**To:** Design
**Subject:** Kick-off, driverless outdoor sweeper

Our dealers supply councils and contractors who sweep plazas, pavements and cycle paths by hand or with ride-on machines. They want a battery-driven street sweeper that works without an operator. One worker empties and services it. We plan 200 a year.

**Size and movement**
- When travelling, at most 2.2 m long, 1.2 m wide and 1.65 m high, to pass bollards and fit a small trailer.
- Empty mass at most 420 kg.
- Turns round within a 4 m circle.
- At least 5 km/h. Climbs a 12% ramp fully loaded and stands on a 10% cross slope.

**Sweeping**
- Clears a path at least 1.4 m wide, right up to the kerb.
- Takes dust, leaves, cigarette ends and whole 66 mm drinks cans.
- Sweeping gear rides over a 30 mm step.
- Sweeping gear that reaches beyond the body must start to give way below 80 N if it strikes a post or a leg.
- Holds 60 kg and at least 60 L of litter. Nobody lifts more than 20 kg.
- At least 30 L of water against dust.

**Power**
- 48 V, four hours of work per charge.
- Charges from the depots' existing 48 V, 50 A chargers.

**Surroundings and safety**
- Rain, wet litter and road dust, 0 to 40 °C.
- People walk close by. No single fault may defeat a stop (ISO 13849-1, category 3).
- A dead machine must roll by hand.

**Cost**
- Works cost at most €20,000.
- Tooling for the whole body at most €60,000.
- Dealers must be able to replace wearing parts with ordinary tools.

Processes and suppliers are open. Please come back with a layout and an honest list of what still needs testing.

**Design reasoning**

**What the loads amount to**

I aim for 375 kg empty. With 60 kg of litter and at most 34 kg of water that makes 469 kg. On a 12% ramp the slope pulls with 469 × 9.81 × 0.119 = 548 N. Rolling at 2% adds 92 N, so the drive must push with 640 N.

Litter sits at the tail, so I assume two thirds of the weight on the rear axle, or 1.5 kN per wheel. I double that to 3 kN for bumps.

**Three wheels, one of them driven**

Four wheels with a 35° lock and the same wheelbase would need a circle of about 4.4 m. A single front wheel can turn 75° each way. With an 855 mm wheelbase and the brooms folded ahead, the machine turns in about 3.3 m.

The front wheel also drives. Two driven rear wheels would grip better under load, but they need a second motor and driver, which the cost aim argues against. Free rear wheels on stub axles leave the space between them open for litter.

A 1.5 kW geared hub motor gives 130 N m. The ramp needs 640 N × 0.15 m = 96 N m. At 110 rpm a 300 mm wheel runs 6.2 km/h.

Peak torque is 260 N m, which would chew up a plain slotted fork. Each side therefore has a closed torque arm on the axle's flats. Its 130 N m presses the 16 mm long flats with about 310 MPa at their ends, so the arms are 450 HB wear steel, 10 mm thick.

The wheel stands directly under its kingpin. Assuming half the loaded weight on it, turning on the spot takes about 2300 N × 0.8 × 0.028 m = 52 N m. A 30 N m geared servo through 18 and 70 teeth gives 117 N m, rated at 100 N m after losses. The pin runs in two 30207 taper bearings. At the motor's peak torque, 1730 N at the road bends its 35 mm section with 596 N m, or 142 MPa, so it is S355.

**Brooms or suction**

Lifting a can by air alone needs a duct of about 100 mm at 35 m/s. At 5 kPa that is 1.4 kW of air power and nearly twice that at the motor. A 48 V, 120 Ah battery holds 5.8 kWh, which allows 1.4 kW on average for everything over four hours. So brooms move the litter, and a 350 W fan only holds down the dust.

Four disc brooms feed a 280 mm roller. A 600 W motor drives it 4:1 by toothed belt at 750 rpm. Its tips run at 11 m/s and throw litter up a chute and over a lip about 0.51 m high.

The front rubber flap hangs 12 mm over the road for leaves and cigarette ends. A worm gearmotor lifts it to 79 mm for a can. Small blowers clear the kerb edge.

**Reaching out and giving way**

Fixed brooms wide enough for 1.4 m would not pass a 1.2 m gap. The outer two therefore sit on arms that fold ahead of the nose. Spread, each broom's centre lies 587 mm from the centre line. Adding its 225 mm radius gives a path of about 1.62 m.

Each side has one carriage on parallel links, which carries the inner broom and the arm. One push rod lifts both, which saves two actuators against lifting each broom by itself. The rod's slotted eye lets the road raise the carriage 40 mm. A balance spring leaves about 60 N for the two brooms. At 30 N each, with friction of 0.4 near the rim, a broom needs under 3 N m of its motor's 9.

A second rod swings the arm through a crank. Two levers and a tension spring hold arm and crank in line. The spring's 260 N at 85 mm makes 22 N m, so the arm yields at 60 N at the broom's middle, to either side. A shear pin would be cheaper, but each knock would end the shift.

**Litter one person can lift**

One 60 kg hopper would need a powered tipper. Three bins would carry 20 kg each before their own weight. Four carry 15 kg, and in 1.5 mm aluminium each weighs about 17 kg full. The same bin in steel would come to 20 kg.

They stand in a stainless drawer on ball slides at the tail. The drawer's rim slopes 8° and its slides fall 2° the other way. Its seal therefore touches only over the last 20 mm, where 20 × tan 10° gives the 3.5 mm of squeeze. With rim and slides both level, it would rub for most of the stroke.

**Frame and skin at 200 a year**

The frame is welded S235 tube: 40 × 40 × 3 rails and a 30 × 30 × 2.5 cage. Taking the whole load as spread between the axles, each rail sees 246 N m, or 48 MPa, and twice that on a bump. Plates are laser-cut, some bent, and welded in a jig. Axle plates, stub axles and carriage spines are S355.

Injection tools for seventeen large panels would break the tooling budget. The panels are 3 mm ABS, vacuum-formed and trimmed on a router, with flat ribs bonded behind. Forming asks for smooth, open shapes, so doors, nose and quarters all follow one curved hull with 4 mm seams. The tower cap, wing pods and window frame are small enough to mould, in ASA. The two camera ears are printed in nylon.

The 62 kg battery stands on a deck just over the rails, with the lighter water tank above it, which helps on cross slopes.

**Bought parts, wiring and stops**

Motors, drivers, push rods, brooms, tyres, bearings and sensors are bought. The one board of our own drives the push rods and small 24 V loads.

Leads to a carriage run down its hanger and cross beside the lift links, so they swing with the links. The hub motor's cables hang in a free loop beside the fork, long enough for both locks.

Stop buttons, bumper strip, broom guard edges, drawer switch and watchdog open a two-channel relay. It drops two contactors in series, the torque of the traction and servo drivers, and the brake's supply. A lever on the front axle releases the brake by hand.

**Building and servicing it**

The frame is welded, tapped and powder-coated, then gets its rivet nuts. Wheels and steering follow, then roller, carriages, filter, fan, tank and electronics, the drawer, and last the skin.

Four screws reached through the open doors free the nose and bare the electronics lid. The roller slides out to the right once skirt, hood door and idler plate are off. With the drawer drawn, the filter comes out backward after two thumb screws.

**Check against the brief**

- Size: met, 1948 × 1083 × 1468 mm.
- Mass: estimated at 375 kg without the changes below that are still to come; to be weighed with them.
- Turning: met, 3.3 m with arms folded.
- Speed: met, 6.2 km/h.
- Ramp: torque met. Grip to be tested: if a third of the weight is on the front wheel, it needs friction of 0.42, which wet leaves may not give. The slope also unloads that wheel; if it slips, the rear wheels must drive instead, which need only 0.28 even with no more than half the weight on them. Even fully lifted, as the computer carries them there, the folded brooms have no clearance to spare over the ramp at its foot; the lift needs more stroke.
- Cross slope: to be tested. I estimate that it tips at about 15° loaded, against the 5.7° asked. The computer limits turns to 0.1 g.
- Path: met, about 1.62 m. The outer brooms reach furthest out, so they touch the kerb; how clean they leave it is to be tested.
- Cans: to be tested. The flap and the 85 mm chute pass them, but only about 23 mm lies between roller and hood, so the bristles must bend.
- Step: to be tested. The float is there, 40 mm at the disc brooms and about 45 mm at the roller.
- Giving way: missed in part. With arms spread it starts at 60 N at the broom's middle and rises to about 104 N at the stop, but a blow nearer the pivot needs over 80 N. Folded, a frontal push runs along the arm, and only the guard edge protects. Each arm needs a sprung slide that gives lengthwise below 80 N, and a weaker yield spring. At the body's edge, 0.14 m from the pivot, 80 N makes only 11 N m; the broom's drag can take 30 N × 0.4 × 0.59 m = 7 N m of that, and its weight on the leaning pin more, so whether the arm stays out must be tested. The blowers miss the limit too: bolted to the frame, they reach about 90 mm past the skirts, and must be drawn in or sprung. The inner brooms' bristles reach out further; the push that bends them is to be measured.
- Litter: missed for wet grit. The bins are laid out for 60 kg and hold 67 L to the rim and about 62 L when the sensors call them full; how evenly they fill is to be tested. A lift is 17 kg at that load, but a bin full of wet grit can pass 20 kg, and the sensors see only its level. Each bin needs a load cell that ends sweeping before it weighs 20 kg. How the bins can rest on such cells, free of the ramps and dividers that guide them, and still hold 60 L has to be worked out. As the 20 kg limit leaves 18 kg of litter for the fullest bin, 60 kg in all also depends on even filling.
- Water: met, over 31 L, to be measured on a filled tank. The tank takes about 33 L, but its outlet lies above the floor and by itself would leave some 5 L, so that only about 28 L could be used. A soft pick-up tube therefore leads from it to 10 mm above the floor and leaves 1.3 L: 33 − 1.3 = 31.7 L.
- Four hours at 48 V: not shown. At rated load roller, fan and one blower take 550 + 340 + 250 = 1140 W at their shafts; brooms and driving add some 300 W, so the 1.4 kW is gone before losses. The computer runs only the blower at the kerb, but unless tests find lower loads, the battery must grow.
- Charging: the socket behind the hatch is rated 48 V, 50 A; the depots' plugs and charging voltage are to be checked.
- Rain and heat: to be tested. Damp and wet dust would get at a bare controller board and at open bearings beside the roller. The board is therefore coated, all but its sockets, and the roller's flange bearings are sealed.
- Stops: missed, on a ramp for want of a second brake, and everywhere for the push rods and the flap's motor. The drivers of the disc brooms and blowers have no safe torque off, so a single contactor that welded shut would leave them powered. Two therefore stand in series, each on its own channel of the relay, which monitors both. The traction and servo drivers are stopped in two ways; category 3 still to be assessed. A stop leaves the push rods and the flap's motor live, as their 24 V branches off ahead of the contactors; it must pass through the relay too. The front wheel has the only brake; should it fail on a ramp, nothing holds the machine, so the rear wheels need spring brakes with hand releases. On the 12% ramp the two must hold 548 N × 0.15 m = 82 N m, or 41 N m each; how they fit between axle plate and hub has to be worked out.
- Rolling by hand: the front brake's release is there. Those of the rear brakes must be within reach past the skirts, which hang down to 110 mm over the road. The push force is to be tested. The front wheel has no trail to steer it, so how to turn it against a dead servo has to be worked out.
- Wearing parts: to be tested. Bonded to the hub motor itself, a worn front tyre would cost a motor. It is therefore bonded to an aluminium rim, which six M6 screws hold on the motor; the wheel first drops out of the fork, once brake lever, axle nuts and torque arms are off. This, brooms, roller and flaps need only ordinary tools; dealer times are to be tested. The 62 kg battery is too heavy to lift by hand; a lifting table for it must be specified.
- Cost and tooling: not costed; quotes must show both limits kept before release. Single-wheel drive, shared lift rods, formed panels and laser-cut steel serve them.

The arms' sprung slides and weaker yield springs, the blowers' new mounts, the longer lift, the supply of push rods and flap motor through the relay, the bin load cells and the rear brakes are not in the model that follows. It must not be released before they are.

design.py (build123d, millimetres) builds the pieces and their assembly, and ends with product, the parts list, where each made piece names the folder of its shop programs. Part 1 of 6:

FILE: design.py
"""Driverless three-wheel pavement sweeper: four disc brushes, a roller, a draw-out hopper with four bins, and a filter fan."""
import contextlib
import functools
import math

from build123d import *


# ---- Skin
WALL, SEAM, BOND, RIB = 3, 4, 0.15, 6  # formed ABS, gap between panels, glue line, bonded ribs
PLAN = [(1038, 0), (1034, 100), (1024, 200), (1003, 285), (960, 350), (900, 383), (840, 398), (740, 412), (550, 424), (300, 428),
        (0, 426), (-190, 419), (-285, 407), (-340, 370), (-360, 300), (-366, 150), (-367, 0)]  # half of the outline at the belt line
PLINTH = [(395, 0), (372, 85), (305, 140), (180, 168), (0, 200), (-150, 228), (-235, 232), (-278, 195), (-288, 100), (-290, 0)]
LEAN_X = 300  # leaning sections turn about this x
# Rows: height, lean, tail, nose, half width
HULL_ROWS = [(400, 0, -367, 1039, 428), (560, 0, -367, 1025, 429), (720, 0, -366, 1008, 425), (880, 0, -364, 988, 416), (1050, 0, -361, 963, 399), (1230, 0, -356, 932, 373)]
SKIRT_ROWS = [(30, 0, -128, 872, 393), (90, 0, -205, 900, 402), (150, 0, -268, 930, 410), (210, 0, -312, 962, 416), (270, 0, -341, 994, 421), (320, 0, -356, 1017, 424), (370, 0, -364, 1031, 427), (430, 0, -367, 1038, 428)]
ROOF_ROWS = [(1132, 5, -368, 966, 399), (1158, 5, -364, 963, 396), (1178, 4.7, -357, 947, 386), (1197, 4.1, -345, 903, 361), (1214, 3.2, -328, 808, 322), (1230, 2.1, -310, 650, 275), (1243, 1, -294, 450, 222)]
PLINTH_ROWS = [(1222, 0, -312, 452, 262), (1246, 0, -300, 418, 246), (1266, 0, -291, 394, 234), (1277, 0, -281, 377, 224), (1281, 0, -266, 358, 209)]
PLINTH_Z, PAD_Z, PAD_AT, PAD_SIZE = PLINTH_ROWS[-1][0], 1273, (-125, 246), (136, 120)
BELT_Z, SKIRT_Z, VALANCE_Z = 413, 110, 320
NOSE_X, DOOR_X = 838, 260  # seams
TAIL_Y, TAIL_Z, TAIL_FOOT_Z, TAIL_LATCH_Z, REAR_STOP_AT = 304, 808, 140, 768, (275, 1030)  # seams round the tail panel, its latch, and a second stop button
KEY_SWITCH_AT = (-REAR_STOP_AT[0], REAR_STOP_AT[1])
BAND_FRONT_Z, BAND_REAR_X, BAND_REAR_Z, BAND_TOPS = 1006, -312, 1150, (1103, 1206)  # lower edge of the black band; its ends' tops lie behind the roof's rim
EAVE_Z, EAVE_LEAN = 1146, 5
EAVE = Plane(Location((LEAN_X, 0, EAVE_Z), (0, EAVE_LEAN, 0)))  # rim of the roof
ARCH = [(436, 20), (462, 235, 120), (540, 322, 110), (1100, 322), (1100, 20)]  # opening for the inner brush and the blower
ARCH_Y = 390  # where its chamfer ends
HATCH = (86, 894, 270, 314, 22)  # middle x and z, width, height, corner radius; left side only
DOOR_LATCHES, HATCH_LATCH, PAWL_REACH, PAWL_DEPTH = [(345, 540), (345, 935)], (-6, 858), 60, 20
DOOR_PIVOT, DOOR_HINGES, HATCH_PIVOT, HATCH_HINGES, NECK_T, LUG_T = (900, 318), (572, 942), (262, 378), (800, 1000), 10, 10
SIDE_SONARS, NOSE_SONAR, NOSE_CAMERA_Z = [(-328, 378), (316, 356), (766, 356)], (179, 474), 880
SKIRT_BOLTS, FOOT_BOLTS = [(x, 391) for x in (274, 586, 808)], [(-88, 140), (148, 140)]  # screw heads along the top and the foot of each skirt
CLEAT_T, CLEAT_LEAN, SKIRT_HOLLOW = 2, 3, 0.3  # what they hold behind it
LATCH_H = 104
LATCH_BOSSES, LATCH_BOSS_D, LATCH_STEM = [(-38, 0), (38, 0)], 8, 16  # they key a latch against turning
SEAL_FOOT, SEAL_LIP, SEAL_T, SEAL_SQUEEZE = 10, 7, 4, 1.5  # weather strips behind the seams of doors and hatch
PORT = 22  # M22 stems of sensors, latches and the stop button
PUCK_X, STOP_AT, AERIAL_AT = 765, (791, 188), (-232, 172)
STOP_DEPTH, COLLAR_T = 45, 1.5
PLATE_SIZE, PLATE_Z, PLATE_X, PANE_X = (196, 54), 340, 1040, 972
WINDOW_R, PANE_ARRIS = 1.3, 0.7  # inside corners of the window's frame, and the ground edge of the pane that clears them
# Bumper rows: bearing from BUMPER_EYE, bottom, top, depth
BUMPER_EYE = (700, 0)
CONTACT_STRIP, CONTACT_T, CONTACT_LEAD_Y = (360, 383, 399), 4, 140  # half width, bottom and top of the switch behind the foam
BUMPER_ROWS = [(0, 370, 412, 15), (12, 370, 412, 15), (24, 370, 412, 15), (29, 368, 412, 15), (33, 355, 412, 16), (37, 342, 412, 17), (42, 340, 412, 17),
               (49, 340, 412, 17), (54, 341, 411, 16), (56.5, 348, 406, 13), (58.2, 360, 396, 9), (59, 372, 386, 4)]
EAR = Location((836, 262, 0), (0, 0, 57))
EAR_SIDE = [(-50, 1085), (58, 1085, 15), (72, 1127, 22), (148, 1127, 22), (166, 1079, 15), (230, 1079, 15), (222, 1157, 38), (-15, 1162, 20), (-50, 1150)]
EAR_W, EAR_EYE = 86, 195
EAR_TRIM_D, EAR_TRIM_AT, EAR_TRIM_X = 278, (-110, 60), -2  # on this arc and line its top ends in a land of 1 mm, which the glue fairs into the roof
TOWER_X, TOWER_D, TOWER_T, TOWER_TOP, GLOW_H = 165, 188, 1.5, 1361, 10
GRILLE_ROWS, GRILLE_HOLES, GRILLE_D = (1320, 1329, 1338, 1347), 40, 5
CAP_Z, CAP_TOP, CAP_D = TOWER_TOP + GLOW_H, 1414, 212
CAP_CROWN, CAP_DRAFT = 7, 3  # in the notches over the wings, the mould shuts at the rim's draft
TIES = [(TOWER_X + 76 * math.cos(math.radians(a)), 76 * math.sin(math.radians(a))) for a in (60, 180, 300)]
WING_SWEEP, WING_ROOT, WING_TIP, WING_W, WING_H, WING_Z = 135, 46, 728, 70, 25, CAP_Z + 15.5
WING = Location((TOWER_X, 0, 0), (0, 0, WING_SWEEP))
STRUT_S, STRUT_T, FOOT_PITCH, FOOT_T = 385, 8, 52, 6
STRUT_AT = (TOWER_X + STRUT_S * math.cos(math.radians(WING_SWEEP)), STRUT_S * math.sin(math.radians(WING_SWEEP)))

# ---- Frame and cage
TUBE, TUBE_T, RAIL_Y, FRAME_Z, RAIL_X = 40, 3, 310, 400, (-290, 935)
FRAME_TOP, FRAME_BOTTOM, RAIL_IN, RAIL_OUT = FRAME_Z + TUBE / 2, FRAME_Z - TUBE / 2, RAIL_Y - TUBE / 2, RAIL_Y + TUBE / 2
CROSS_X = (345, 600, 745, 915)
POST, POST_T, POST_X = 30, 2.5, (-275, 245, 745)
POST_IN, POST_OUT = RAIL_Y - POST / 2, RAIL_Y + POST / 2
SHELF_Z, SHEET = 728, 3  # top of the waist rails; decks, hood and trays
CAGE_TOP = -12  # below the eave
GUSSET_T, AXLE_PLATE_T = 8, 12
RIVET_NUTS = {4: (6.1, 8.5), 5: (7.1, 10), 6: (9.1, 11.5)}  # for walls thinner than their screw; by thread: hole, and length as set
SKIRT_SCREWS, FLOOR_SCREWS, VALANCE_SCREWS = (-195, 195, 560, 880), (-225, -140, 110), (-150, -75, 75, 150)
BAND_SCREWS, BACK_SCREWS, ROOF_SCREWS = (-520, -40, 370), [(266, 836), (266, 1096)], (-80, 80)
DECK_SCREWS, SHELF_SCREWS = (-244, 185), (305, 685)
QUARTER_RIB_Z, LUG_Y, NOSE_RIB_X, NOSE_RIB_ZS, STIFFENER_Z = 1069, 350, 900, (530, 910), 692

# ---- Wheels and steering
WHEEL_R, TYRE_W, TYRE_BORE, RIM_R, TREAD_BLOCKS = 150, 80, 215, 110, 24
REAR_X, TRACK, STEER_X, STUD_CIRCLE = -20, 676, 835, 100
FORK_IN, FORK_T, FORK_W, CROWN_Z, CROWN_T, AXLE_END = 52, 8, 84, 322, 12, 92
AXLE_D, AXLE_FLATS, TORQUE_ARM_T, TORQUE_BOLT_Z, RIM_LIP = 24, 18, 10, WHEEL_R + 90, 6
KING_LOW, KING_HIGH, TAPER_T = 344, 412, 18.25  # seats of the two 30207 bearings
KING_CIRCLE, STEER_PLATE_T = 102, 8
MODULE, GEAR_TEETH, PINION_TEETH, GEAR_Z, GEAR_W = 2, 70, 18, 448, 20
PINION_Y, BRIDGE_Z, BRIDGE_T = -MODULE * (GEAR_TEETH + PINION_TEETH) / 2, 495, 6
STEER_STOP_R, STEER_STOP_L = 55, 32  # a screw head under the gear meets a welded stop about 6 degrees past each lock
BRIDGE_SCREWS = [(STEER_X + dx, y) for dx in (-28, 28) for y in (-178, 123)]

# ---- Brush carriages and arms
SPINE_Y, SPINE_T = 230, 12  # middle of the links, and the carriage's plate
SPINE_OUT = SPINE_Y + GUSSET_T / 2
SPINE_IN = SPINE_OUT - SPINE_T
LINK_X, LINK_ZS, LINK_L, LINK_RISE, LINK_W = 600, (195, 270), 200, 5, 51
LINK_END = (LINK_L * math.cos(math.radians(LINK_RISE)), LINK_L * math.sin(math.radians(LINK_RISE)))
PIVOT, ARM_Z, ARM_H, ARM_T = (950, SPINE_OUT - SPINE_T / 2), 262, 60, 4
ARM_BOLTS, ARM_SLOTS, ARM_END = (112, 152), (30, 52, 74), 310
ARM_TRIM = 5  # the outer broom is set this far up or down against the inner one
FLANGE_T, HEAD_PLATE_T, HEAD_BUSH_L = 10, 8, 30
HEAD_X = ARM_END + FLANGE_T + 1.5
HEAD_LEAN, HEAD_DIP, HEAD_ROCK = 15, 7, 8  # lifted, the head hangs over inboard; on the road it rocks back, and its dip puts the kerb side down
ROCK_R, ROCK_ANGLES = 31, (20, 168)  # the two shoulder screws that keep and stop it
ARM_RAKE = 7  # the swing pin leans back, so that a broom rises as it folds in, and clears a ramp of 15 per cent
RAKE = Location((PIVOT[0], 0, ARM_Z), (0, -ARM_RAKE, 0)) * Pos(-PIVOT[0], 0, -ARM_Z)
PIN_WAY = Plane(RAKE).z_dir
ARM = RAKE * Location((*PIVOT, 0), (0, 0, -4))  # folded in
HEAD = ARM * Location((365, 22, 68), (HEAD_LEAN, HEAD_DIP, 0))
INNER = Location((760, 325, 58), (0, 3, 0))
OUTER_R, INNER_R, BRUSH_H, OUTER_H, MOUNT_H, MOUNT_T = 225, 210, 100, 110, 126, 6
GUARD_D, GUARD_T, GUARD_CIRCLE, GEARBOX, GEARBOX_CIRCLE, HUB_CIRCLE = 298, 22, 262, 90, 104, 70
NOZZLE_AT = (30, -100)
NOZZLE = HEAD * Location((*NOZZLE_AT, MOUNT_H + MOUNT_T), (0, 0, -25))
CRANK_Z, CRANK_T, CRANK_R, CRANK_ANGLE = 219, 6, 60, -128
HORN_AT, HORN_R, HORN_ANGLE = 41, 12, 42  # the crank's two horns stay inside the path of the spring
PEG_D, PEG_L, CRANK_PEG, ARM_PEG, SENSOR_Z = 12, 30, (29, 0), (47, 0), 173
YIELD, LEVER_T, LEVER_EYE, LEVER_ZS = 25, 4, (85, 85), (213.9, 209.8)  # two sprung levers pinch both pegs, so the arm gives way to either side
CLIP_Z = LEVER_ZS[1] - LEVER_T / 2 - 0.3
EDGE_H, EDGE_DEPTH, EDGE_PROUD = 6, 6, 4  # the safety edge in each guard ring
BALANCE_EAR, BALANCE_EYE, BALANCE_LUG_Z = (797, 320), (790, 200, 650), 690
STUD_RISE, EYE_W = 19, 16  # from a plate's face to the middle of a push rod's eye
SWING_ANCHOR, LIFT_PINS = (681, 180), [(865, 250), (865, 537)]
FLOAT, SHOE, EYE_BACK = 40, (20, 16), 66  # a broom may ride up this far in the slotted eye of its push rod
BLOWER = Location((662, 372, 268), (0, 0, -14)) * Location((0, 0, 0), (-118, 0, 0)) * Location((0, 0, 0), (0, 0, 90))
BLOWER_D, BLOWER_L = 100, 125

# ---- Roller, hopper and air path
ROLLER_AT, ROLLER_R, ROLLER_L, CRADLE_PIVOT, CRADLE_Y, CRADLE_T = (290, 185), 140, 490, (490, 215), 274, 8
CRADLE_IN, CRADLE_OUT = CRADLE_Y - CRADLE_T / 2, CRADLE_Y + CRADLE_T / 2
ROLLER_MOTOR_AT, ROLLER_PULLEYS, BELT_Y, BELT_TAKE_UP = (522, 312), (18, 72), 314, 3
BELT_ANGLE = math.degrees(math.atan2(ROLLER_MOTOR_AT[1] - ROLLER_AT[1], ROLLER_MOTOR_AT[0] - ROLLER_AT[0]))
COVER_POSTS, COVER_POST_L, COVER_DEPTH = [(362, 224), (405, 248)], 65, 46
ROLLER_LEVER_Y, ROLLER_PINS = -110, [(665, 235), (665, 556)]
HOOD_Y, HOOD_FOOT, THROAT_X, THROAT_Y = 252, 72, 140, 267
HOOD = [(467, 101), (467, 227), (262, 412), (THROAT_X + 1.3, 621)]  # its roof leads the litter up at 42 and then 60 degrees; the chute is 85 clear
HOOD_DOOR_SCREWS = [(220, 366), (350, 366), (444, 124)]
FLAP_SCREWS, SIDE_FLAP_SCREWS, FLAP_T = (-200, 0, 200), (175, 260, 385, 420), 4
FLAP_PIVOT, FLAP_SHAFT_D, FLAP_LUG_T, FLAP_GAP, FLAP_LIFT = (HOOD[0][0], 94), 12, 8, 12, 90  # leaves and butts are drawn in under the front flap; lifted for a can, it leaves 79
FLAP_MOTOR_Y, FLAP_MOTOR_SCREWS = HOOD_Y + SHEET + FLAP_LUG_T, [(10, -13), (10, 13)]
HOPPER_X, HOPPER_Y, HOPPER_FLOOR, HOPPER_T, HEEL = (-296, 86), 270, 120, 2, (74, 112)  # its heel follows the tail skirt
PLUG_WELD_D, PLUG_WELDS = 4.5, [(0, 180), (0, 440)]  # they hold its front while the edges are broken, and are then welded shut onto the long divider
HOPPER_TOP, HOPPER_LEAN, HOPPER_RIM = 498, 8, 16  # the rim rises to the tail, so that the seal meets its seat only in the last 20 mm
BRIM = Location((HOPPER_X[1], 0, HOPPER_TOP), (0, HOPPER_LEAN, 0))
BRIM_L = (HOPPER_X[1] - HOPPER_X[0]) / math.cos(math.radians(HOPPER_LEAN))
HOPPER_SEAL, SEAT_RISE = 12, HOPPER_T + 8.5  # squeezed with 150 N in all; the drawer shuts with about 120 N
CHAMBER_X, CHAMBER_T, CHAMBER_RIM_T, TOP_GASKET_T = -288, 2, 4, 10  # the fixed dust chamber between drawer and filter
CHAMBER_Y, CHAMBER_TOP = THROAT_Y - CHAMBER_T, SHELF_Z - 0.7 * TOP_GASKET_T - CHAMBER_RIM_T  # the deck's screws squeeze the gasket by 30 per cent
BAFFLE_Z, GROMMET_AT, HOPPER_SWITCH_AT = 668, (0, 678), (60, STIFFENER_Z)
BIN_L, BIN_W, BIN_TOP, BIN_T, BIN_PLAY, BIN_LIFT = 185, 260, 503, 1.5, 3, 450  # four bins of 16.7 L; each weighs 17 kg at the rated load
BIN_XS, BIN_Y = (HOPPER_X[0] + HOPPER_T / 2 + BIN_PLAY + BIN_L / 2, HOPPER_X[1] - HOPPER_T / 2 - BIN_PLAY - BIN_L / 2), 132
BIN_FLOOR, BIN_IN, BIN_HANDLES = HOPPER_FLOOR + HOPPER_T / 2, BIN_W - 2 * BIN_T, [(-55, 528), (55, 528)]
DIVIDER_TOP, HALVING, HALVING_Z = HOPPER_TOP - 2, HOPPER_T + 0.2, 310
BIN_FIT = 1  # only at its foot, where a ramp and the heel bring it against the dividers; higher up it has 4 and 7 of play
INLET, LIP_LEAN = (238, 450, 618), 65  # half width, sill and lintel of the throat; its lip leads up over the bins' rim
FILL_SENSORS = [(x, s * BIN_Y) for s in (1, -1) for x in BIN_XS[::-s]]  # one looks down into each bin, and calls it full 25 under its rim
TAIL_SCREWS = [(-310, 290), (-325, 385), (-342, 450), (-342, 730)]
TAIL_TUBE, TAIL_POST_X, TAIL_POST_ZS, LATCH_PLATE_T, LATCH_HOLLOW = 25, -343.5, (480, 710), 5, 0.3  # the steel portal that takes the latch's pull
SLIDE_AT, SLIDE_L, SLIDE_H, SLIDE_T, SLIDE_TRAVEL, SLIDE_FALL = (-25, 462), 550, 53, 19, 500, 2  # the hopper drops away from its seat as it is drawn
SLIDE_WAY = Vector(1, 0, 0).rotate(Axis.Y, -SLIDE_FALL)
SLIDE = Plane((SLIDE_AT[0], HOPPER_Y, SLIDE_AT[1]), SLIDE_WAY, (0, 1, 0)).location
RUNNER_SCREWS, SLIDE_SCREWS = [(u, 0) for u in (-230, -45, 90)], [(u, 0) for u in (-210, 0, 210)]
FILTER_X, FILTER_SIZE, FILTER_H, PLENUM_H, FAN_H = -65, (300, 420), 65, 135, 132
SHAKER_T, DECK_FRONT = 4, POST_X[1] - 19
FILTER_SCREWS = [(FILTER_X + dx, y) for dx in (-100, 100) for y in (-228, 228)]
BOBBINS, BOBBIN_H, BEATER_BARS = [(FILTER_X + dx, y) for dx in (-60, 60) for y in (-228, 228)], 20, (-165, -55, 55, 165)
PLENUM_XS, FILTER_DOOR_SCREWS = (FILTER_X - 130, FILTER_X + 130), [(-236, 768), (236, 768)]
PLENUM_SCREWS = [(x, y) for x in PLENUM_XS for y in (-RAIL_Y, RAIL_Y)]
FAN_SCREWS = [(FILTER_X + dx, y) for dx in (-120, 120) for y in (-192, 192)]

# ---- Water and electrics
TANK_X, TANK_SIZE, TANK_T, STRAP_X = 410, (274, 500, 300), 4, (345, 465)
BATTERY_X, BATTERY_SIZE = 435, (330, 500, 240)
BOX_X, BOX_DEPTH, BOX_Y, BOX_H = 560, 150, 270, 320
DRIVER_YS, DRIVER_Z, UPPER_Z = [-212 + 53 * k for k in range(9)], 860, 980
COMPUTER_Y, RELAY_Y = -126, 212
BOX_Z, BOX_FACE = SHELF_Z + 2 * SHEET, BOX_X + SHEET / 2
BOX_SCREWS = [(x, y) for x in (590, 640) for y in (-286, 286)]
BOX_TOP, SILL_H, LID_GASKET_T, LID_GAP = BOX_Z + BOX_H - SHEET, 17, 6, 4
LID_SCREWS = [(y, z) for y in (-252, -84, 84, 252) for z in (BOX_Z + SILL_H / 2, BOX_TOP - SILL_H / 2)] + [(y, (BOX_Z + BOX_TOP) / 2) for y in (-252, 252)]
PUMP_AT, BATTERY_SOCKET, BUS_Z, BUS_L = (182, -212), (375, 600), 772, 440
DECK_UNIT_X, DECK_UNITS = 170, {"Charging socket": 245, "Isolator": 175, "Main fuse": 112, "Charging fuse": 68, "Converter fuses": 24, "Contactor": -36, "Second contactor": -100}  # behind the hatch
VENT_AT, VENT_SIZE, VENT_PITCH = (635, 900), 92, 104
BATTERY_SCREWS = [(BATTERY_X + dx, y) for dx in (-120, 120) for y in (-266, 266)]
BOARD_SIZE, BOARD_Y, BOARD_RISE, BOARD_HOLES = (190, 100), 85, 11, [(x, y) for x in (-90, -44, 0, 44, 90) for y in (-45, 45)]
ENTRY_X, ENTRY_YS, LOFT_YS = (662, 690), [y + dy for y in DRIVER_YS for dy in (-10, 10)], [COMPUTER_Y + 16 * k - 88 for k in range(12)]
ENTRY_T = 8
BOARD_PLUGS = {  # sockets along the lower and the upper edge of the controller board
    **{name: (22 * k - 77, -38) for k, name in enumerate(("brake", "lift right", "swing right", "roller lift", "flap lift", "swing left", "lift left", "beacon"))},
    **{name: (22 * k - 77, 38) for k, name in enumerate(("CAN", "angle right", "angle left", "fan", "shaker", "pump", "relay", "supply"))}}

UP, DOWN, FRONT, BACK, LEFT, RIGHT = (Vector(v) for v in ((0, 0, 1), (0, 0, -1), (1, 0, 0), (-1, 0, 0), (0, 1, 0), (0, -1, 0)))
SIDES = {1: "left", -1: "right"}
CUT = Mode.SUBTRACT
FRAME_PAINT = "#202226 paint"


# ================================================================ Outer bodies from which the panels are cut
def whole(plan):
    """Both halves of a plan, from the tail round to the tail."""
    return [(x, -y) for x, y in plan[:0:-1]] + plan


def ring(plan, z, lean, tail, nose, half):
    """The points of one section: the plan, stretched from tail to nose and to its half width, leaning nose down."""
    x0, x1, y1 = plan[-1][0], plan[0][0], max(y for _, y in plan)
    spots = [(tail + (x - x0) * (nose - tail) / (x1 - x0), y * half / y1) for x, y in whole(plan)]
    return [Vector(x, y, z + (LEAN_X - x) * math.tan(math.radians(lean))) for x, y in spots]


def eased(rows, between=3):
    """More rows, on a smooth curve through the given ones."""
    ends = [[2 * a - b for a, b in zip(rows[0], rows[1])], *rows, [2 * a - b for a, b in zip(rows[-1], rows[-2])]]
    curve = lambda a, b, c, d, t: b + t * (c - a + t * (2 * a - 5 * b + 4 * c - d + t * (3 * (b - c) + d - a))) / 2
    return [[curve(*four, k / between) for four in zip(*ends[i:i + 4])] for i in range(len(rows) - 1) for k in range(between)] + [rows[-1]]


def skin(plan, rows, wall, crowned):
    """A smooth solid through the rows; with a wall, the room inside it, open below and (unless crowned) above."""
    knots = [0]
    for a, b in zip(whole(plan), whole(plan)[1:]):
        knots.append(knots[-1] + math.dist(a, b))
    rings = [ring(plan, *row) for row in rows]
    lofted = lambda: Solid.make_loft([Wire([Edge.make_spline(r, [RIGHT * (r[1] - r[0]).length / knots[1]] * 2, False, knots, False)]) for r in rings])
    if wall:
        flank = lofted().faces().filter_by(GeomType.BSPLINE)[0]
        rings = [[p - flank.normal_at(p) * wall for p in r] for r in rings]
        for k, rise in ((0, -2), (-1, -wall if crowned else 2)):
            z, lean = rows[k][:2]
            rings[k] = [Vector(p.X, p.Y, z + rise + (LEAN_X - p.X) * math.tan(math.radians(lean))) for p in rings[k]]
    return lofted()


@functools.cache
def hull(wall=0):
    return skin(PLAN, HULL_ROWS, wall, False)


@functools.cache
def tub(wall=0):
    return skin(PLAN, SKIRT_ROWS, wall, False)


@functools.cache
def dome(wall=0):
    return skin(PLAN, eased(ROOF_ROWS), wall, True)


@functools.cache
def roof_body(wall=0):
    """Dome, lidar plinth and the two pads of the struts."""
    with BuildPart() as pad:
        extrude(Plane.XY.offset(PAD_Z - wall) * Pos(PAD_AT) * sketched(RectangleRounded, PAD_SIZE[0] - 1.5 * wall, PAD_SIZE[1] - 1.5 * wall, 20 - 0.75 * wall), -60, taper=-15)
        fillet(pad.edges().group_by(Axis.Z)[-1], 8 - wall)
    return dome(wall).fuse(skin(PLINTH, eased(PLINTH_ROWS), wall, True), pad.part, pad.part.mirror(Plane.XZ))


@functools.cache
def under_roof():
    return hull(-8).split(EAVE.offset(-1), Keep.BOTTOM)


@functools.cache
def skirt_body(wall=0):
    """The tub, with the chamfer round its left arch."""
    with BuildPart() as scoop:
        extrude(Plane.XZ.offset(-ARCH_Y) * outline(ARCH), 50, dir=LEFT, taper=-45)
    return tub(wall) - Pos(0, -wall * math.sqrt(2), 0) * scoop.part


@functools.cache
def on_skin(body, point, way):
    """The place where a line from the point leaves an outer body: z is the normal there, and x points up (forward on the roof)."""
    spot, normal = max(body().find_intersection_points(Axis(point, way)), key=lambda hit: hit[0].dot(Vector(way)))
    along = FRONT if way[2] else UP
    return Plane(spot, x_dir=along - normal * along.dot(normal), z_dir=normal).location


def on_side(body, x, z):
    return on_skin(body, (x, 0, z), (0, 1, 0))


def on_nose(y, z):
    return on_skin(hull, (0, y, z), (1, 0, 0))


def on_tail(y, z):
    return on_skin(hull, (0, y, z), (-1, 0, 0))


def tail_lock():
    """The hopper's latch lies across."""
    return on_tail(0, TAIL_LATCH_Z) * Rot(0, 0, -90)


def on_roof(x, y):
    return on_skin(roof_body, (x, y, 1200), (0, 0, 1))


# ================================================================ Sketches and features
# A piece that serves on both sides is symmetric about its own XZ plane; so plates are sketched on XZ and grown to both sides.
def sketched(shape, *sizes, **words):
    with BuildSketch() as sketch:
        shape(*sizes, **words)
    return sketch.sketch


def outline(corners):
    """A polygon of corners (u, v), or (u, v, radius) where one is rounded."""
    turns_left = sum(a[0] * b[1] - a[1] * b[0] for a, b in zip(corners, [*corners[1:], corners[0]])) > 0
    with BuildSketch() as sketch:
        Polygon(*[c[:2] for c in corners[::1 if turns_left else -1]], align=None)
        for c in corners:
            if len(c) > 2 and c[2]:
                fillet(sketch.vertices().sort_by_distance((c[0], c[1], 0))[0], c[2])
    return sketch.sketch


def rect(u0, u1, v0, v1, r=0):
    return [(u0, v0, r), (u1, v0, r), (u1, v1, r), (u0, v1, r)]


def lobes(*circles):
    """The outline that a string takes round circles (u, v, radius), listed anticlockwise."""
    with BuildSketch() as sketch:
        corners = []
        for a, b in zip(circles, [*circles[1:], circles[0]]):
            out = math.atan2(b[1] - a[1], b[0] - a[0]) - math.acos((a[2] - b[2]) / math.dist(a[:2], b[:2]))
            corners += [(c[0] + c[2] * math.cos(out), c[1] + c[2] * math.sin(out)) for c in (a, b)]
        with BuildLine():
            for k, circle in enumerate([*circles[1:], circles[0]]):
                run = Line(corners[2 * k], corners[2 * k + 1])
                TangentArc(run @ 1, corners[(2 * k + 2) % len(corners)], tangent=run % 1)
        make_face()
    return sketch.sketch


def folded(path, t, r):
    """The section of a sheet of thickness t, bent with inside radius r along this middle line."""
    ways = [(Vector(b) - Vector(a)).normalized() for a, b in zip(path, path[1:])]
    flanks = []
    for side in (1, -1):
        flanks.append([])
        for point, a, b in zip(path, ways[:1] + ways, ways + ways[-1:]):
            corner = Vector(point) + UP.cross(a + b) * (side * t / 2 / (1 + a.dot(b)))
            turn = a.cross(b).Z * side
            flanks[-1].append((corner.X, corner.Y, 0 if abs(turn) < 1e-6 else r if turn > 0 else r + t))
    return outline(flanks[0] + flanks[1][::-1])


def polar(r, angle, about=(0, 0)):
    return about[0] + r * math.cos(math.radians(angle)), about[1] + r * math.sin(math.radians(angle))


def circle_of(d, count, start=0, about=(0, 0)):
    return [polar(d / 2, start + 360 * k / count, about) for k in range(count)]


def slab(shape, t, mode=Mode.ADD, plane=Plane.XZ):
    """A sketch or a list of corners, grown to thickness t about the plane."""
    return extrude(plane * (outline(shape) if isinstance(shape, list) else shape), t / 2, both=True, mode=mode)


def pierce(d, spots, plane=Plane.XZ, length=2000):
    """Round holes square to the plane."""
    with Locations(*[plane * Pos(*spot) for spot in spots]):
        Cylinder(d / 2, length, mode=CUT)


def nut_holes(d, spots, plane=Plane.XZ, length=2000):
    """Holes for rivet nuts with this thread."""
    pierce(RIVET_NUTS[d][0], spots, plane, length)


def turned(corners, mode=Mode.ADD):
    """A half section of corners (r, z), or (r, z, chamfer), revolved about z."""
    points = []
    for before, c, after in zip([corners[-1], *corners], corners, [*corners[1:], corners[0]]):
        points += [tuple(Vector(c[:2]) + (Vector(n[:2]) - Vector(c[:2])).normalized() * c[2])[:2] for n in (before, after)] if len(c) > 2 else [c]
    return revolve(Plane.XZ * outline(points), Axis.Z, mode=mode)


def rod(d, z0, z1, at=(0, 0), mode=Mode.ADD):
    with Locations((*at, (z0 + z1) / 2)):
        return Cylinder(d / 2, abs(z1 - z0), mode=mode)


def block(x0, x1, y0, y1, z0, z1, mode=Mode.ADD, r=0):
    """A box between two corners, with upright edges of radius r."""
    return extrude(Plane.XY.offset(min(z0, z1)) * outline(rect(x0, x1, y0, y1, r)), abs(z1 - z0), dir=UP, mode=mode)


def hexagon(across, z0, z1, mode=Mode.ADD):
    return extrude(Plane.XY.offset(z0) * sketched(RegularPolygon, across / 2, 6, major_radius=False), z1 - z0, mode=mode)


def square_tube(size, wall, z0, z1):
    block(-size / 2, size / 2, -size / 2, size / 2, z0, z1, r=wall + 1)
    block(wall - size / 2, size / 2 - wall, wall - size / 2, size / 2 - wall, z0, z1, CUT, r=1)


def ports(*places):
    with Locations(*places):
        Cylinder(PORT / 2 + 0.25, 24, mode=CUT)


def latch_ports(*places):
    ports(*places)
    with Locations(*[place * Pos(*boss) for place in places for boss in LATCH_BOSSES]):
        Cylinder(LATCH_BOSS_D / 2 + 0.25, 24, mode=CUT)


def panel(body, view, shape, near, far):
    """The wall of an outer body behind a shape drawn on a view, from one distance along the view's normal to another."""
    extrude(view.offset(near) * (outline(shape) if isinstance(shape, list) else shape), far - near, dir=view.z_dir)
    add(body(), mode=Mode.INTERSECT)
    add(body(WALL), mode=CUT)


def rib(body, place, shape, t=RIB, tight=-1, mode=Mode.ADD):
    """A flat rib, trimmed to the inside of an outer body; tight is the side of it (its own y) on which that room is smaller."""
    room = Plane(place).to_local_coords(body(WALL + BOND))
    face = (Plane.XZ.offset(-tight * t / 2) * (outline(shape) if isinstance(shape, list) else shape)) & room
    return extrude(face.faces(), t, dir=RIGHT * tight, mode=mode)


def above(z):
    return Pos(0, 0, z + 2000) * Box(4000, 4000, 4000, mode=Mode.PRIVATE)


def below(z):
    return above(z - 4000)


def beside(y):
    """Where a plate stands whose sketch is the side view (x, z)."""
    return Pos(0, y, 0)


def level(z):
    """Where a plate lies whose sketch is the plan (x, y)."""
    return Location((0, 0, z), (-90, 0, 0))


def across(x):
    """Where a plate stands whose sketch is the front view (y, z)."""
    return Location((x, 0, 0), (0, 0, 90))


def aimed(point, way, toward=None):
    """A place with its z along the way."""
    way = Vector(way).normalized()
    toward = toward or (UP if abs(way.X) > 0.9 else FRONT)
    return Plane(Vector(point), x_dir=toward - way * toward.dot(way), z_dir=way).location


def under_eave(x, depth):
    """The height, at x, of the plane that lies this far below the eave."""
    return EAVE_Z + (LEAN_X - x) * math.tan(math.radians(EAVE_LEAN)) - depth / math.cos(math.radians(EAVE_LEAN))


def along_eave(x):
    """The distance along the top of the cage at which it crosses x."""
    return EAVE.to_local_coords(Vector(x, 0, under_eave(x, -CAGE_TOP))).X


# ================================================================ Panels: vacuum-formed ABS, trimmed on the router
GAP = SEAM / 2


def band_z(x):
    """Lower edge of the band."""
    return BAND_FRONT_Z + (BAND_REAR_Z - BAND_FRONT_Z) * (NOSE_X - x) / (NOSE_X - BAND_REAR_X)


def hatch_shape(grown=0):
    x, z, w, h, r = HATCH
    return outline(rect(x - w / 2 - grown, x + w / 2 + grown, z - h / 2 - grown, z + h / 2 + grown, r + grown))


def door_shape(inset=0):
    gap = GAP + inset
    rear, front = DOOR_X + gap, NOSE_X - gap
    return outline([(rear, BELT_Z + 1), (front, BELT_Z + 1), (front, band_z(front) - gap), (rear, band_z(rear) - gap)])


def quarter_shape(hatch):
    front, top = DOOR_X - GAP, BAND_REAR_Z - GAP
    shape = outline([(-400, BELT_Z + 1), (front, BELT_Z + 1), (front, band_z(front) - GAP), (BAND_REAR_X, top), (-400, top)])
    return shape - hatch_shape(SEAM) if hatch else shape


def side_band_shape():
    rear, front = BAND_REAR_X + 0.5, NOSE_X - 0.5
    return outline([(rear, band_z(rear)), (front, band_z(front)), (front, under_eave(front, -4)), (rear, under_eave(rear, -4))])


def skirt_shape():
    return outline(rect(-400, NOSE_X - 1, SKIRT_Z, BELT_Z - 1)) - outline(ARCH)


def front_band_shape():
    return outline(rect(-450, 450, BAND_FRONT_Z, BAND_TOPS[0])) - outline(rect(-102, 102, 1028, 1072, 6))


def back_shape():  # the fan's outlet slots
    slots = [outline(rect(y - 70, y + 70, z - 4, z + 4, 3.5)) for y in (-80, 80) for z in range(878, 992, 14)]
    return outline(rect(GAP - TAIL_Y, TAIL_Y - GAP, TAIL_Z + GAP, BAND_REAR_Z - GAP)) - slots


def roof_holes():
    """Screw and cable holes: (x, y, diameter)."""
    feet = [(STRUT_AT[0] + dx * FOOT_PITCH / 2, s * STRUT_AT[1], 6.6) for s in SIDES for dx in (-1, 1)]
    return [*feet, *[(x, y, 6.6) for x, y in TIES], (TOWER_X - 35, 0, 24)]


def ear_port(s):
    spot, way = (EAR * Pos(-100, 0, 1139)).position, Plane(EAR).x_dir
    return on_skin(dome, (spot.X, s * spot.Y, spot.Z), (way.X, s * way.Y, 0))


def make_nose():
    with BuildPart() as part:
        panel(hull, Plane.YZ, rect(-450, 450, BELT_Z + 1, BAND_FRONT_Z - 1), NOSE_X + GAP, 1100)
        ports(on_nose(0, NOSE_CAMERA_Z), *[on_nose(s * NOSE_SONAR[0], NOSE_SONAR[1]) for s in SIDES])
    return part.part


def make_door_left():
    with BuildPart() as part:
        panel(hull, Plane.XZ, door_shape(), -500, -200)
        latch_ports(*[on_side(hull, *spot) for spot in DOOR_LATCHES])
    return part.part


def make_door_right():
    return mirror(make_door_left(), Plane.XZ)


def quarter(hatch):
    with BuildPart() as part:
        panel(hull, Plane.XZ, quarter_shape(hatch), -500, -TAIL_Y - GAP)
    return part.part


def make_quarter_left():
    return quarter(True)


def make_quarter_right():
    return mirror(quarter(False), Plane.XZ)


def make_hatch():
    with BuildPart() as part:
        panel(hull, Plane.XZ, hatch_shape(), -500, -200)
        latch_ports(on_side(hull, *HATCH_LATCH))
    return part.part


def make_back_panel():
    with BuildPart() as part:
        panel(hull, Plane.YZ, back_shape(), -400, -200)
        ports(on_tail(*REAR_STOP_AT), on_tail(*KEY_SWITCH_AT))
        with Locations(*[on_tail(s * y, z) for y, z in BACK_SCREWS for s in SIDES]):
            Cylinder(4, 24, mode=CUT)
    return part.part


def make_tail_panel():  # the face of the hopper's drawer
    with BuildPart() as part:
        panel(hull, Plane.YZ, rect(GAP - TAIL_Y, TAIL_Y - GAP, BELT_Z + 1, TAIL_Z - GAP), -400, -200)
        latch_ports(tail_lock())
    return part.part


def make_tail_skirt():
    with BuildPart() as part:
        panel(tub, Plane.YZ, rect(GAP - TAIL_Y, TAIL_Y - GAP, TAIL_FOOT_Z, BELT_Z - 1), -400, -100)
    return part.part


def make_skirt_left():
    with BuildPart() as part:
        panel(skirt_body, Plane.XZ, skirt_shape(), -500, -TAIL_Y - GAP)
        ports(*[on_side(tub, *spot) for spot in SIDE_SONARS])
        with Locations(*[on_side(tub, *spot) for spot in SKIRT_BOLTS + FOOT_BOLTS]):
            Cylinder(3, 24, mode=CUT)
    return part.part


def make_skirt_right():
    return mirror(make_skirt_left(), Plane.XZ)


def make_valance():
    with BuildPart() as part:
        panel(tub, Plane.YZ, rect(-450, 450, VALANCE_Z, BELT_Z - 1), NOSE_X + 1, 1100)
        with Locations(contact_port()):
            Cylinder(6, 24, mode=CUT)
    return part.part


def make_front_band():
    with BuildPart() as part:
        panel(hull, Plane.YZ, front_band_shape(), NOSE_X + 0.5, 1100)
    return part.part


def make_side_band_left():
    with BuildPart() as part:
        panel(hull, Plane.XZ, side_band_shape(), -500, -200)
    return part.part


def make_side_band_right():
    return mirror(make_side_band_left(), Plane.XZ)


def make_rear_band():
    with BuildPart() as part:
        panel(hull, Plane.YZ, rect(-450, 450, BAND_REAR_Z, BAND_TOPS[1]), -400, BAND_REAR_X - 0.5)
    return part.part


def make_roof():
    """Drawn with its rim on XY."""
    local = EAVE.location.inverse()
    with BuildPart() as part:
        add(local * roof_body())
        add(local * roof_body(WALL), mode=CUT)
        split(bisect_by=Plane.XY, keep=Keep.TOP)
        ports(*[local * place for place in (on_roof(PUCK_X, 0), on_roof(*STOP_AT), on_roof(*AERIAL_AT), ear_port(1), ear_port(-1))])
        for x, y, d in roof_holes():
            pierce(d, [(x, y)], Plane(local * Pos(0, 0, PLINTH_Z - 5)), 24)
    return part.part


def bumper_body():
    """A soft bar round the nose: deep at the corners, cut away over the number plate."""
    sections = []
    for bearing, z0, z1, depth in eased([(-a, *rest) for a, *rest in BUMPER_ROWS[:0:-1]] + BUMPER_ROWS, 2):
        seat = Plane(on_skin(tub, (*BUMPER_EYE, 385), (*polar(1, bearing), 0)))
        out = Vector(seat.z_dir.X, seat.z_dir.Y).normalized()
        view = Plane((seat.origin.X, seat.origin.Y, 0), x_dir=out, z_dir=out.cross(UP))
        r = min(depth * 0.8, (z1 - z0) * 0.3)
        sections.append((view * outline([(-20, z0 - 1), (depth - 2, z0 + 1, r), (depth, z1 - 1, r), (-20, z1 + 1)])).wire())
    return Solid.make_loft(sections)


def contact_band(grown):
    y, z0, z1 = CONTACT_STRIP
    return tub(-CONTACT_T - grown) & Pos(1000, 0, (z0 + z1) / 2) * Box(200, 2 * (y + grown), z1 - z0 + 2 * grown, mode=Mode.PRIVATE)


@functools.cache
def bumper_seat():
    return tub(-BOND) + contact_band(BOND)


def contact_port():
    return on_skin(tub, (0, CONTACT_LEAD_Y, sum(CONTACT_STRIP[1:]) / 2), (1, 0, 0))


def make_bumper():
    seat = bumper_seat()
    with BuildPart() as part:
        add(bumper_body())
        add(seat, mode=CUT)
    return part.part


def make_contact_strip():
    band = contact_band(0)
    with BuildPart() as part:
        add(band)
        add(tub(-BOND), mode=CUT)
    return part.part


def make_number_plate():
    with BuildPart() as part:
        slab(sketched(RectangleRounded, *PLATE_SIZE, 4), 2)
    return part.part


def make_plate_wedge():
    with BuildPart() as part:
        face = Plane.XZ.offset(RIB / 2) * outline(rect(990, PLATE_X, VALANCE_Z + 2, PLATE_Z + 22)) - Pos(0, -70, 0) * tub(-BOND)
        extrude(face.faces(), RIB, dir=LEFT)
    return part.part


def ear_body(wall):
    side = offset(outline(EAR_SIDE), -wall, kind=Kind.INTERSECTION) if wall else outline(EAR_SIDE)
    with BuildPart() as part:
        slab(side, EAR_W - 2 * wall)
        fillet(part.edges().filter_by(Axis.Y, reverse=True).filter_by(lambda e: e.center().X > wall - 49), 13 - wall)
    return part.part


def make_ear_left():
    outside, inside = ear_body(0), ear_body(WALL)
    with BuildPart() as part:
        add(outside)
        add(inside, mode=CUT)
        rod(37, 1080, 1095, (EAR_EYE, 0))
        rod(30.3, 1070, 1100, (EAR_EYE, 0), CUT)
        pierce(EAR_TRIM_D, [EAR_TRIM_AT], Plane.XY, 4000)
        split(bisect_by=Plane.YZ.offset(EAR_TRIM_X), keep=Keep.TOP)
        add(EAR.inverse() * dome(-0.03), mode=CUT)
        add(EAR.inverse() * under_roof(), mode=CUT)
    return part.part


def make_ear_right():
    return mirror(make_ear_left(), Plane.XZ)


def window_shape(inset):
    return outline([(inset - 145, 1009 + inset, 9 - inset), (145 - inset, 1009 + inset, 9 - inset), (131 - inset, 1105 - inset, 24 - inset), (inset - 131, 1105 - inset, 24 - inset)])


def window_body():
    with BuildPart() as part:
        extrude(Plane.YZ.offset(PANE_X + 6) * window_shape(0), 48, dir=BACK, taper=-1.5)
        fillet(part.edges().group_by(Axis.X)[-1], 1)
        extrude(Plane.YZ.offset(PANE_X) * window_shape(4), 7, dir=FRONT, taper=-2, mode=CUT)
        fillet(part.faces().filter_by(Plane.YZ).sort_by(Axis.X)[1].edges(), WINDOW_R)
    return part.part


@functools.cache
def window_seat():
    """The band, and the roof's rim over it."""
    near = Pos(PANE_X, 0, 1057) * Box(200, 400, 200)
    return (hull(-0.2) & near) + (hull(-9.5) & near).split(Plane(Location((960, 0, 1086), (0, -2, 0))), Keep.TOP)


def make_window_frame():
    body, seat = window_body(), window_seat()
    with BuildPart() as hollow:
        extrude(Plane.YZ.offset(PANE_X - 2.6) * window_shape(2.4), 48, dir=BACK, taper=-1.5)
        fillet(hollow.edges().group_by(Axis.X)[-1], WINDOW_R)
    with BuildPart() as part:
        add(body)
        add(hollow.part, mode=CUT)
        slab(rect(-100.1, 100.1, 1029.9, 1070.1, 5), 2200, CUT, Plane.YZ)
        add(seat, mode=CUT)
    return part.part


# ---- Ribs and hinges bonded into the panels with a flexible methacrylate
def tabbed(x0, x1, y, tabs):
    """A strip outside y, with tabs that reach over the rail."""
    teeth = [c for x in tabs for c in ((x - 18, y), (x - 18, RAIL_Y - 14, 4), (x + 18, RAIL_Y - 14, 4), (x + 18, y))]
    return [(x0, y), *teeth, (x1, y), (x1, 500), (x0, 500)]


def make_skirt_flange():
    with BuildPart() as part:
        front, strip = SKIRT_SCREWS[-1], tabbed(-250, NOSE_X - 2, 345, SKIRT_SCREWS[:-1])
        arm = [(NOSE_X - 34, 345), (NOSE_X - 14, RAIL_Y - 14, 4), (front + 16, RAIL_Y - 14, 4), (front + 16, 335, 4), (NOSE_X - 2, 375)]  # reaches past the inner brush's drive
        rib(tub, level(FRAME_BOTTOM - RIB / 2), strip[:-3] + arm + strip[-2:], tight=1)
        pierce(5.5, [(x, RAIL_Y) for x in SKIRT_SCREWS])
    return part.part


def cleat_place(spot):
    """Upright, with its x pointing into the machine."""
    seat = Plane(on_side(tub, *spot))
    return Plane(seat.origin, (-seat.z_dir.X, -seat.z_dir.Y, 0), UP).location


def make_skirt_cleat():
    slope, foot = math.tan(math.radians(CLEAT_LEAN)), FRAME_BOTTOM + CLEAT_T / 2 - SKIRT_BOLTS[0][1]
    x = WALL + BOND + CLEAT_T / 2
    with BuildPart() as part:  # keeps the flange's bond from peeling
        slab(folded([(x - 10 * slope, 10), (x - foot * slope, foot), (30, foot)], CLEAT_T, CLEAT_T), 20)
        pierce(5.5, [(0, 0)], Plane.YZ.rotated((0, -CLEAT_LEAN, 0)), 20)
    return part.part


def foot_place():
    a, b = (Plane(on_side(tub, *spot)) for spot in FOOT_BOLTS)
    along = (b.origin - a.origin).normalized()
    return aimed((a.origin + b.origin) / 2, along.cross(a.z_dir + b.z_dir).cross(along), along)


def make_skirt_stiffener():
    half = (FOOT_BOLTS[1][0] - FOOT_BOLTS[0][0]) / 2
    return strip(-half - 9, half + 9, -10, 10, SHEET, [(-half, 0), (half, 0)])


def make_valance_flange():
    with BuildPart() as part:
        rib(tub, level(FRAME_BOTTOM - RIB / 2), rect(CROSS_X[3] - 14, 1100, -340, 340), tight=1)
        pierce(5.5, [(CROSS_X[3], y) for y in VALANCE_SCREWS])
    return part.part


def make_quarter_floor():
    with BuildPart() as part:
        rib(hull, level(FRAME_TOP + RIB / 2), tabbed(-330, DOOR_X - 6, RAIL_OUT - 2, FLOOR_SCREWS), tight=1)
    return part.part


def make_quarter_strip():
    with BuildPart() as part:  # hangs beside the rail, where the skirt hides its screws
        slab(rect(FLOOR_SCREWS[0] - 40, FLOOR_SCREWS[-1] + 60, FRAME_BOTTOM + 6, FRAME_TOP - BOND), RIB)
        pierce(5.5, [(x, FRAME_Z) for x in FLOOR_SCREWS])
    return part.part


def make_quarter_rib():
    with BuildPart() as part:
        rib(hull, level(QUARTER_RIB_Z), [(-300, POST_OUT + 10), (DOOR_X - 4, POST_OUT + 10), (DOOR_X - 4, LUG_Y + 12), (DOOR_X - 14, LUG_Y + 28), (DOOR_X - 14, 500), (-300, 500)])
        pierce(5.5, [(x, LUG_Y) for x in POST_X[:2]])
    return part.part

def nose_rib(z):
    x, post = NOSE_RIB_X, POST_X[2] + POST / 2 + 2
    half = [(1100, 450), (x, 450), (x, POST_OUT - BOND), (post, POST_OUT - BOND), (post, POST_IN + 4, 4), (x, POST_IN - 10, 8), (x, 232), (x + 40, 192, 20)]
    with BuildPart() as part:
        rib(hull, level(z), half + [(u, -v, *r) for u, v, *r in half[::-1]])
    return part.part


def make_nose_tab():
    with BuildPart() as part:  # lies on the front post, in the door's opening
        slab(rect(POST_X[2] - 14, NOSE_RIB_X - BOND, -13, 13, 3), RIB)
        pierce(5.5, [(POST_X[2], 0)])
    return part.part


def make_lower_nose_rib():
    return nose_rib(NOSE_RIB_ZS[0])


def make_upper_nose_rib():
    return nose_rib(NOSE_RIB_ZS[1])


def make_tail_rib():
    with BuildPart() as part:
        rib(hull, beside(HOPPER_Y + RIB / 2), rect(-400, TAIL_POST_X + TAIL_TUBE / 2, 425, 795), tight=1)
        pierce(4.5, TAIL_SCREWS[2:])
    return part.part


def make_tail_skirt_rib():
    with BuildPart() as part:
        rib(tub, beside(HOPPER_Y + RIB / 2), [(-400, 160), (-240, 160), (-295, 260), (-295, 400), (-400, 400)], tight=1)
        pierce(4.5, TAIL_SCREWS[:2])
    return part.part


def make_band_frame():
    with BuildPart() as part:
        for tight, mode in ((-1, Mode.ADD), (1, Mode.INTERSECT)):
            rib(hull, EAVE.location * level(CAGE_TOP + RIB / 2), rect(-800, 800, -500, 500), RIB, tight, mode)
        slab(rect(-600, 570, -POST_IN, POST_IN, 40), 20, CUT)
        pierce(5.5, [(u, s * RAIL_Y) for u in BAND_SCREWS for s in SIDES])
    return part.part


def roof_rib_place():
    return EAVE.location * across(along_eave(POST_X[2]) + POST / 2 + RIB / 2)


def make_roof_rib():
    with BuildPart() as part:
        rib(dome, roof_rib_place(), rect(-270, 270, 0, 200))
        slab(rect(-110, 110, CAGE_TOP - POST + 2, 8, 6), RIB)
        pierce(5.5, [(y, CAGE_TOP - POST / 2) for y in ROOF_SCREWS])
        pierce(50, [(-170, 35), (170, 35)])
        slab(rect(-45, 45, 10, 220, 12), 20, CUT)
    return part.part


def gooseneck(z, pivot, radius, width, reach, pad):
    """A hidden hinge: an arm from the pivot, an arc round the panel's edge, and a pad inside the door."""
    with BuildSketch() as neck:
        with Locations(pivot):
            Circle(radius + width)
            Circle(radius, mode=CUT)
        Polygon(pivot, polar(400, 100, pivot), polar(400, 170, pivot), polar(400, reach, pivot), align=None, mode=Mode.INTERSECT)
        add(lobes((*pivot, 11), (*polar(radius + width / 2, reach, pivot), width / 2 + 1)))
        add(outline(pad))
    with BuildPart() as part:
        rib(hull, level(z), neck.sketch, NECK_T)
        pierce(8.3, [pivot])
    return part.part


def make_lower_door_hinge():
    return gooseneck(DOOR_HINGES[0], DOOR_PIVOT, 111, 20, 228, [(600, 406), (700, 388), (800, 362), (800, 500), (600, 500)])


def make_upper_door_hinge():
    return gooseneck(DOOR_HINGES[1], DOOR_PIVOT, 95, 20, 228, [(600, 386), (700, 366), (806, 342), (806, 500), (600, 500)])


def make_lower_hatch_hinge():
    return gooseneck(HATCH_HINGES[0], HATCH_PIVOT, 68, 12, 226, [(20, 405), (196, 396), (196, 500), (20, 500)])


def make_upper_hatch_hinge():
    return gooseneck(HATCH_HINGES[1], HATCH_PIVOT, 60, 12, 226, [(20, 390), (200, 382), (200, 500), (20, 500)])


def pawl_y(spot):
    """The face on which a latch's pawl bears."""
    return (on_side(hull, *spot) * Pos(0, 15 - PAWL_REACH, -PAWL_DEPTH)).position.Y + 0.5


def make_hatch_keeper():
    edge, y = HATCH[0] - HATCH[2] / 2 - SEAM, pawl_y(HATCH_LATCH)
    foot = edge - SEAL_FOOT - 2
    with BuildPart() as part:
        rib(hull, level(HATCH_LATCH[1]), [(foot - 50, y), (edge - 1, y), (edge - 1, y + 10), (foot, y + 10), (foot, 500), (foot - 50, 500)])
    return part.part


# ---- Weather strips
def weather_strip(shape, lip):
    """Its stiff foot is bonded behind a fixed panel, and the door shuts on its lip; the lip's hollow is left off"""
    with BuildPart() as relief:
        extrude(Plane.XZ.offset(-300) * (offset(shape, 5, kind=Kind.INTERSECTION, mode=Mode.PRIVATE) - lip), 200, dir=LEFT)
        add(hull(WALL + BOND), mode=CUT)
    with BuildPart() as part:
        extrude(Plane.XZ.offset(-300) * shape, 200, dir=LEFT)
        add(beside(SEAL_SQUEEZE) * hull(WALL), mode=Mode.INTERSECT)
        add(beside(-SEAL_T) * hull(WALL), mode=CUT)
        add(relief.part, mode=CUT)
    return part.part


def jamb_seal(x0, x1):
    return weather_strip(outline([(x0, FRAME_TOP + RIB + 1), (x1, FRAME_TOP + RIB + 1), (x1, band_z(x1) + SEAL_FOOT), (x0, band_z(x0) + SEAL_FOOT)]), door_shape(1))


def make_hatch_seal():
    return weather_strip(hatch_shape(SEAM + SEAL_FOOT) - hatch_shape(-SEAL_LIP), hatch_shape(-1))


def make_quarter_seal_left():
    return jamb_seal(DOOR_X - GAP - SEAL_FOOT, DOOR_X + GAP + SEAL_LIP)


def make_quarter_seal_right():
    return mirror(make_quarter_seal_left(), Plane.XZ)


def make_nose_seal_left():
    return jamb_seal(NOSE_X - GAP - SEAL_LIP, NOSE_X + GAP + SEAL_FOOT)


def make_nose_seal_right():
    return mirror(make_nose_seal_left(), Plane.XZ)


def make_band_seal_left():
    lap = GAP + SEAL_LIP
    ends = DOOR_X + lap + BOND, NOSE_X - lap - BOND
    return weather_strip(outline([(x, band_z(x) - lap) for x in ends] + [(x, band_z(x) + SEAL_FOOT) for x in ends[::-1]]), door_shape(1))


def make_band_seal_right():
    return mirror(make_band_seal_left(), Plane.XZ)


# ================================================================ Lidar tower and wings
def make_tower():
    with BuildPart() as part:
        rod(TOWER_D, 0, TOWER_TOP - PLINTH_Z)
        rod(TOWER_D - 2 * TOWER_T, 0, TOWER_TOP - PLINTH_Z, mode=CUT)
        with Locations(*[Rot(0, 0, a) * Location((TOWER_D / 2, 0, z), (0, 90, 0)) for a, z in grille()]):
            Cylinder(GRILLE_D / 2, 8, mode=CUT)
    return part.part


def grille():
    """Angle and height of the loudspeaker's holes; the seam lies at angle 0."""
    drains = [(20, 5), (340, 5)]
    return drains + [((k + 0.5 + row % 2 / 2) * 360 / GRILLE_HOLES, z - PLINTH_Z) for row, z in enumerate(GRILLE_ROWS) for k in range(GRILLE_HOLES - row % 2)]


def make_light_ring():
    r = TOWER_D / 2
    with BuildPart() as part:
        turned([(r - 8, -5), (r - TOWER_T - 0.4, -5, 0.5), (r - TOWER_T - 0.4, 0), (r, 0), (r, GLOW_H), (r - 8, GLOW_H)])
    return part.part


CAP_TIES, LIDAR_SCREWS = [(x - TOWER_X, y) for x, y in TIES], circle_of(56, 4, 45)


def make_wing_plate():
    with BuildPart() as part:
        slab(sketched(Circle, CAP_D / 2 - 4), SHEET)
        pierce(80, [(0, 0)])
        pierce(6.6, CAP_TIES)
    return part.part


def cap_body(wall=0):
    """The cap with the three wells of its screws."""
    r, top, floor = CAP_D / 2 - wall, CAP_TOP - wall, CAP_Z + 2 * SHEET - wall
    shoulder = (r - (top - CAP_CROWN - CAP_Z) * math.tan(math.radians(CAP_DRAFT)), top - CAP_CROWN, 7 - wall)
    with BuildPart() as well:
        turned([(0, floor), (5.6 + 0.8 * wall, floor), (6.4 + 0.8 * wall, CAP_TOP + 1), (0, CAP_TOP + 1)])
    with BuildPart() as part:
        revolve(Plane.XZ * outline([(0, CAP_Z), (r, CAP_Z), shoulder, (62, top), (0, top)]), Axis.Z)
        with Locations(*CAP_TIES):
            add(well.part, mode=CUT)
        crown = part.faces().sort_by_distance((80, 0, top))[0]
        fillet([edge for mouth in crown.inner_wires() for edge in mouth.edges()], 1.5 * WALL - wall)
    return part.part


def cap_openings():
    """The notches over the wings, and the holes for the lidar's cable and the screws."""
    w, top = WING_W / 2 + 0.3, WING_Z + WING_H / 2 + 0.3
    with BuildPart() as part:
        for s in SIDES:
            extrude(Plane(Rot(0, 0, s * WING_SWEEP) * Location(Plane.YZ)).offset(85) * outline([(-w - 1, CAP_Z - 1), (w + 1, CAP_Z - 1), (w, top, 6), (-w, top, 6)]), 40)
        for d, spots in ((24, [(0, 0)]), (8, CAP_TIES), (4.5, LIDAR_SCREWS)):
            for spot in spots:
                rod(d, CAP_Z - 1, CAP_TOP + 1, spot)
    return part.part


def make_tower_cap():
    outside, inside, openings = cap_body(), cap_body(WALL), cap_openings()
    with BuildPart() as part:
        add(outside)
        add(inside, mode=CUT)
        add(openings, mode=CUT)
    return part.part


def make_wing():
    """Along z; its own y stands upright."""
    reach = FOOT_PITCH / 2 * math.sin(math.radians(WING_SWEEP))
    with BuildPart() as part:
        block(-WING_W / 2, WING_W / 2, -WING_H / 2, WING_H / 2, WING_ROOT, WING_TIP, r=6)
        block(2 - WING_W / 2, WING_W / 2 - 2, 2 - WING_H / 2, WING_H / 2 - 2, WING_ROOT, WING_TIP, CUT, r=4)
        pierce(16, [(0, WING_TIP - 35)], Plane.YZ.offset(WING_W / 2), 10)
        pierce(10.5, [(0, POD_EYE)])  # the pod's cable, and a drain
        pierce(12.5, [(k * reach, STRUT_S - k * reach) for k in (-1, 1)])  # a way for the screws of the strut's foot
    return part.part


POD_TOP, POD_H, POD_EYE = WING_Z - WING_H / 2 - 0.1, 46, WING_TIP - 28


def pod_body(wall=0):
    with BuildPart() as part:
        loft([Plane.XY.offset(z) * outline(rect(WING_TIP - back + 1.35 * wall, WING_TIP + tip - wall, wall - half, half - wall, 12 - wall))
              for z, back, tip, half in ((POD_TOP, 110, 3.1, 31), (POD_TOP - POD_H + wall, 68 + 0.9 * wall, 1.9, 29.8))], ruled=True)
        fillet(part.edges().group_by(Axis.Z)[0], 8 - wall)
    return part.part


def make_wing_pod():
    outside, inside = pod_body(), pod_body(WALL)
    with BuildPart() as part:
        add(outside)
        add(inside, mode=CUT)
        extrude(Plane.XY.offset(POD_TOP) * outline(rect(WING_TIP + 0.1, WING_TIP + 3.1, -WING_W / 2, WING_W / 2, 1)), WING_H, dir=UP, taper=1)  # shuts the wing's end
        rod(30.2, POD_TOP - POD_H, POD_TOP - POD_H + 4, (POD_EYE, 0), CUT)
    return part.part


def make_strut():
    low, high = PAD_Z + FOOT_T, WING_Z - WING_H / 2
    with BuildPart() as part:
        slab([(STRUT_S - 16, low), (STRUT_S + 16, low), (STRUT_S + 150, high), (STRUT_S + 28, high)], STRUT_T)
        slab([(STRUT_S + 6, low + 14, 2), (STRUT_S + 108, high - 11, 2), (STRUT_S + 39, high - 11, 2)], 20, CUT)
    return part.part


def make_strut_foot():
    with BuildPart() as part:
        slab(sketched(RectangleRounded, FOOT_PITCH + 22, 40, 6), FOOT_T)
        pierce(6.6, [(-FOOT_PITCH / 2, 0), (FOOT_PITCH / 2, 0)])
    return part.part
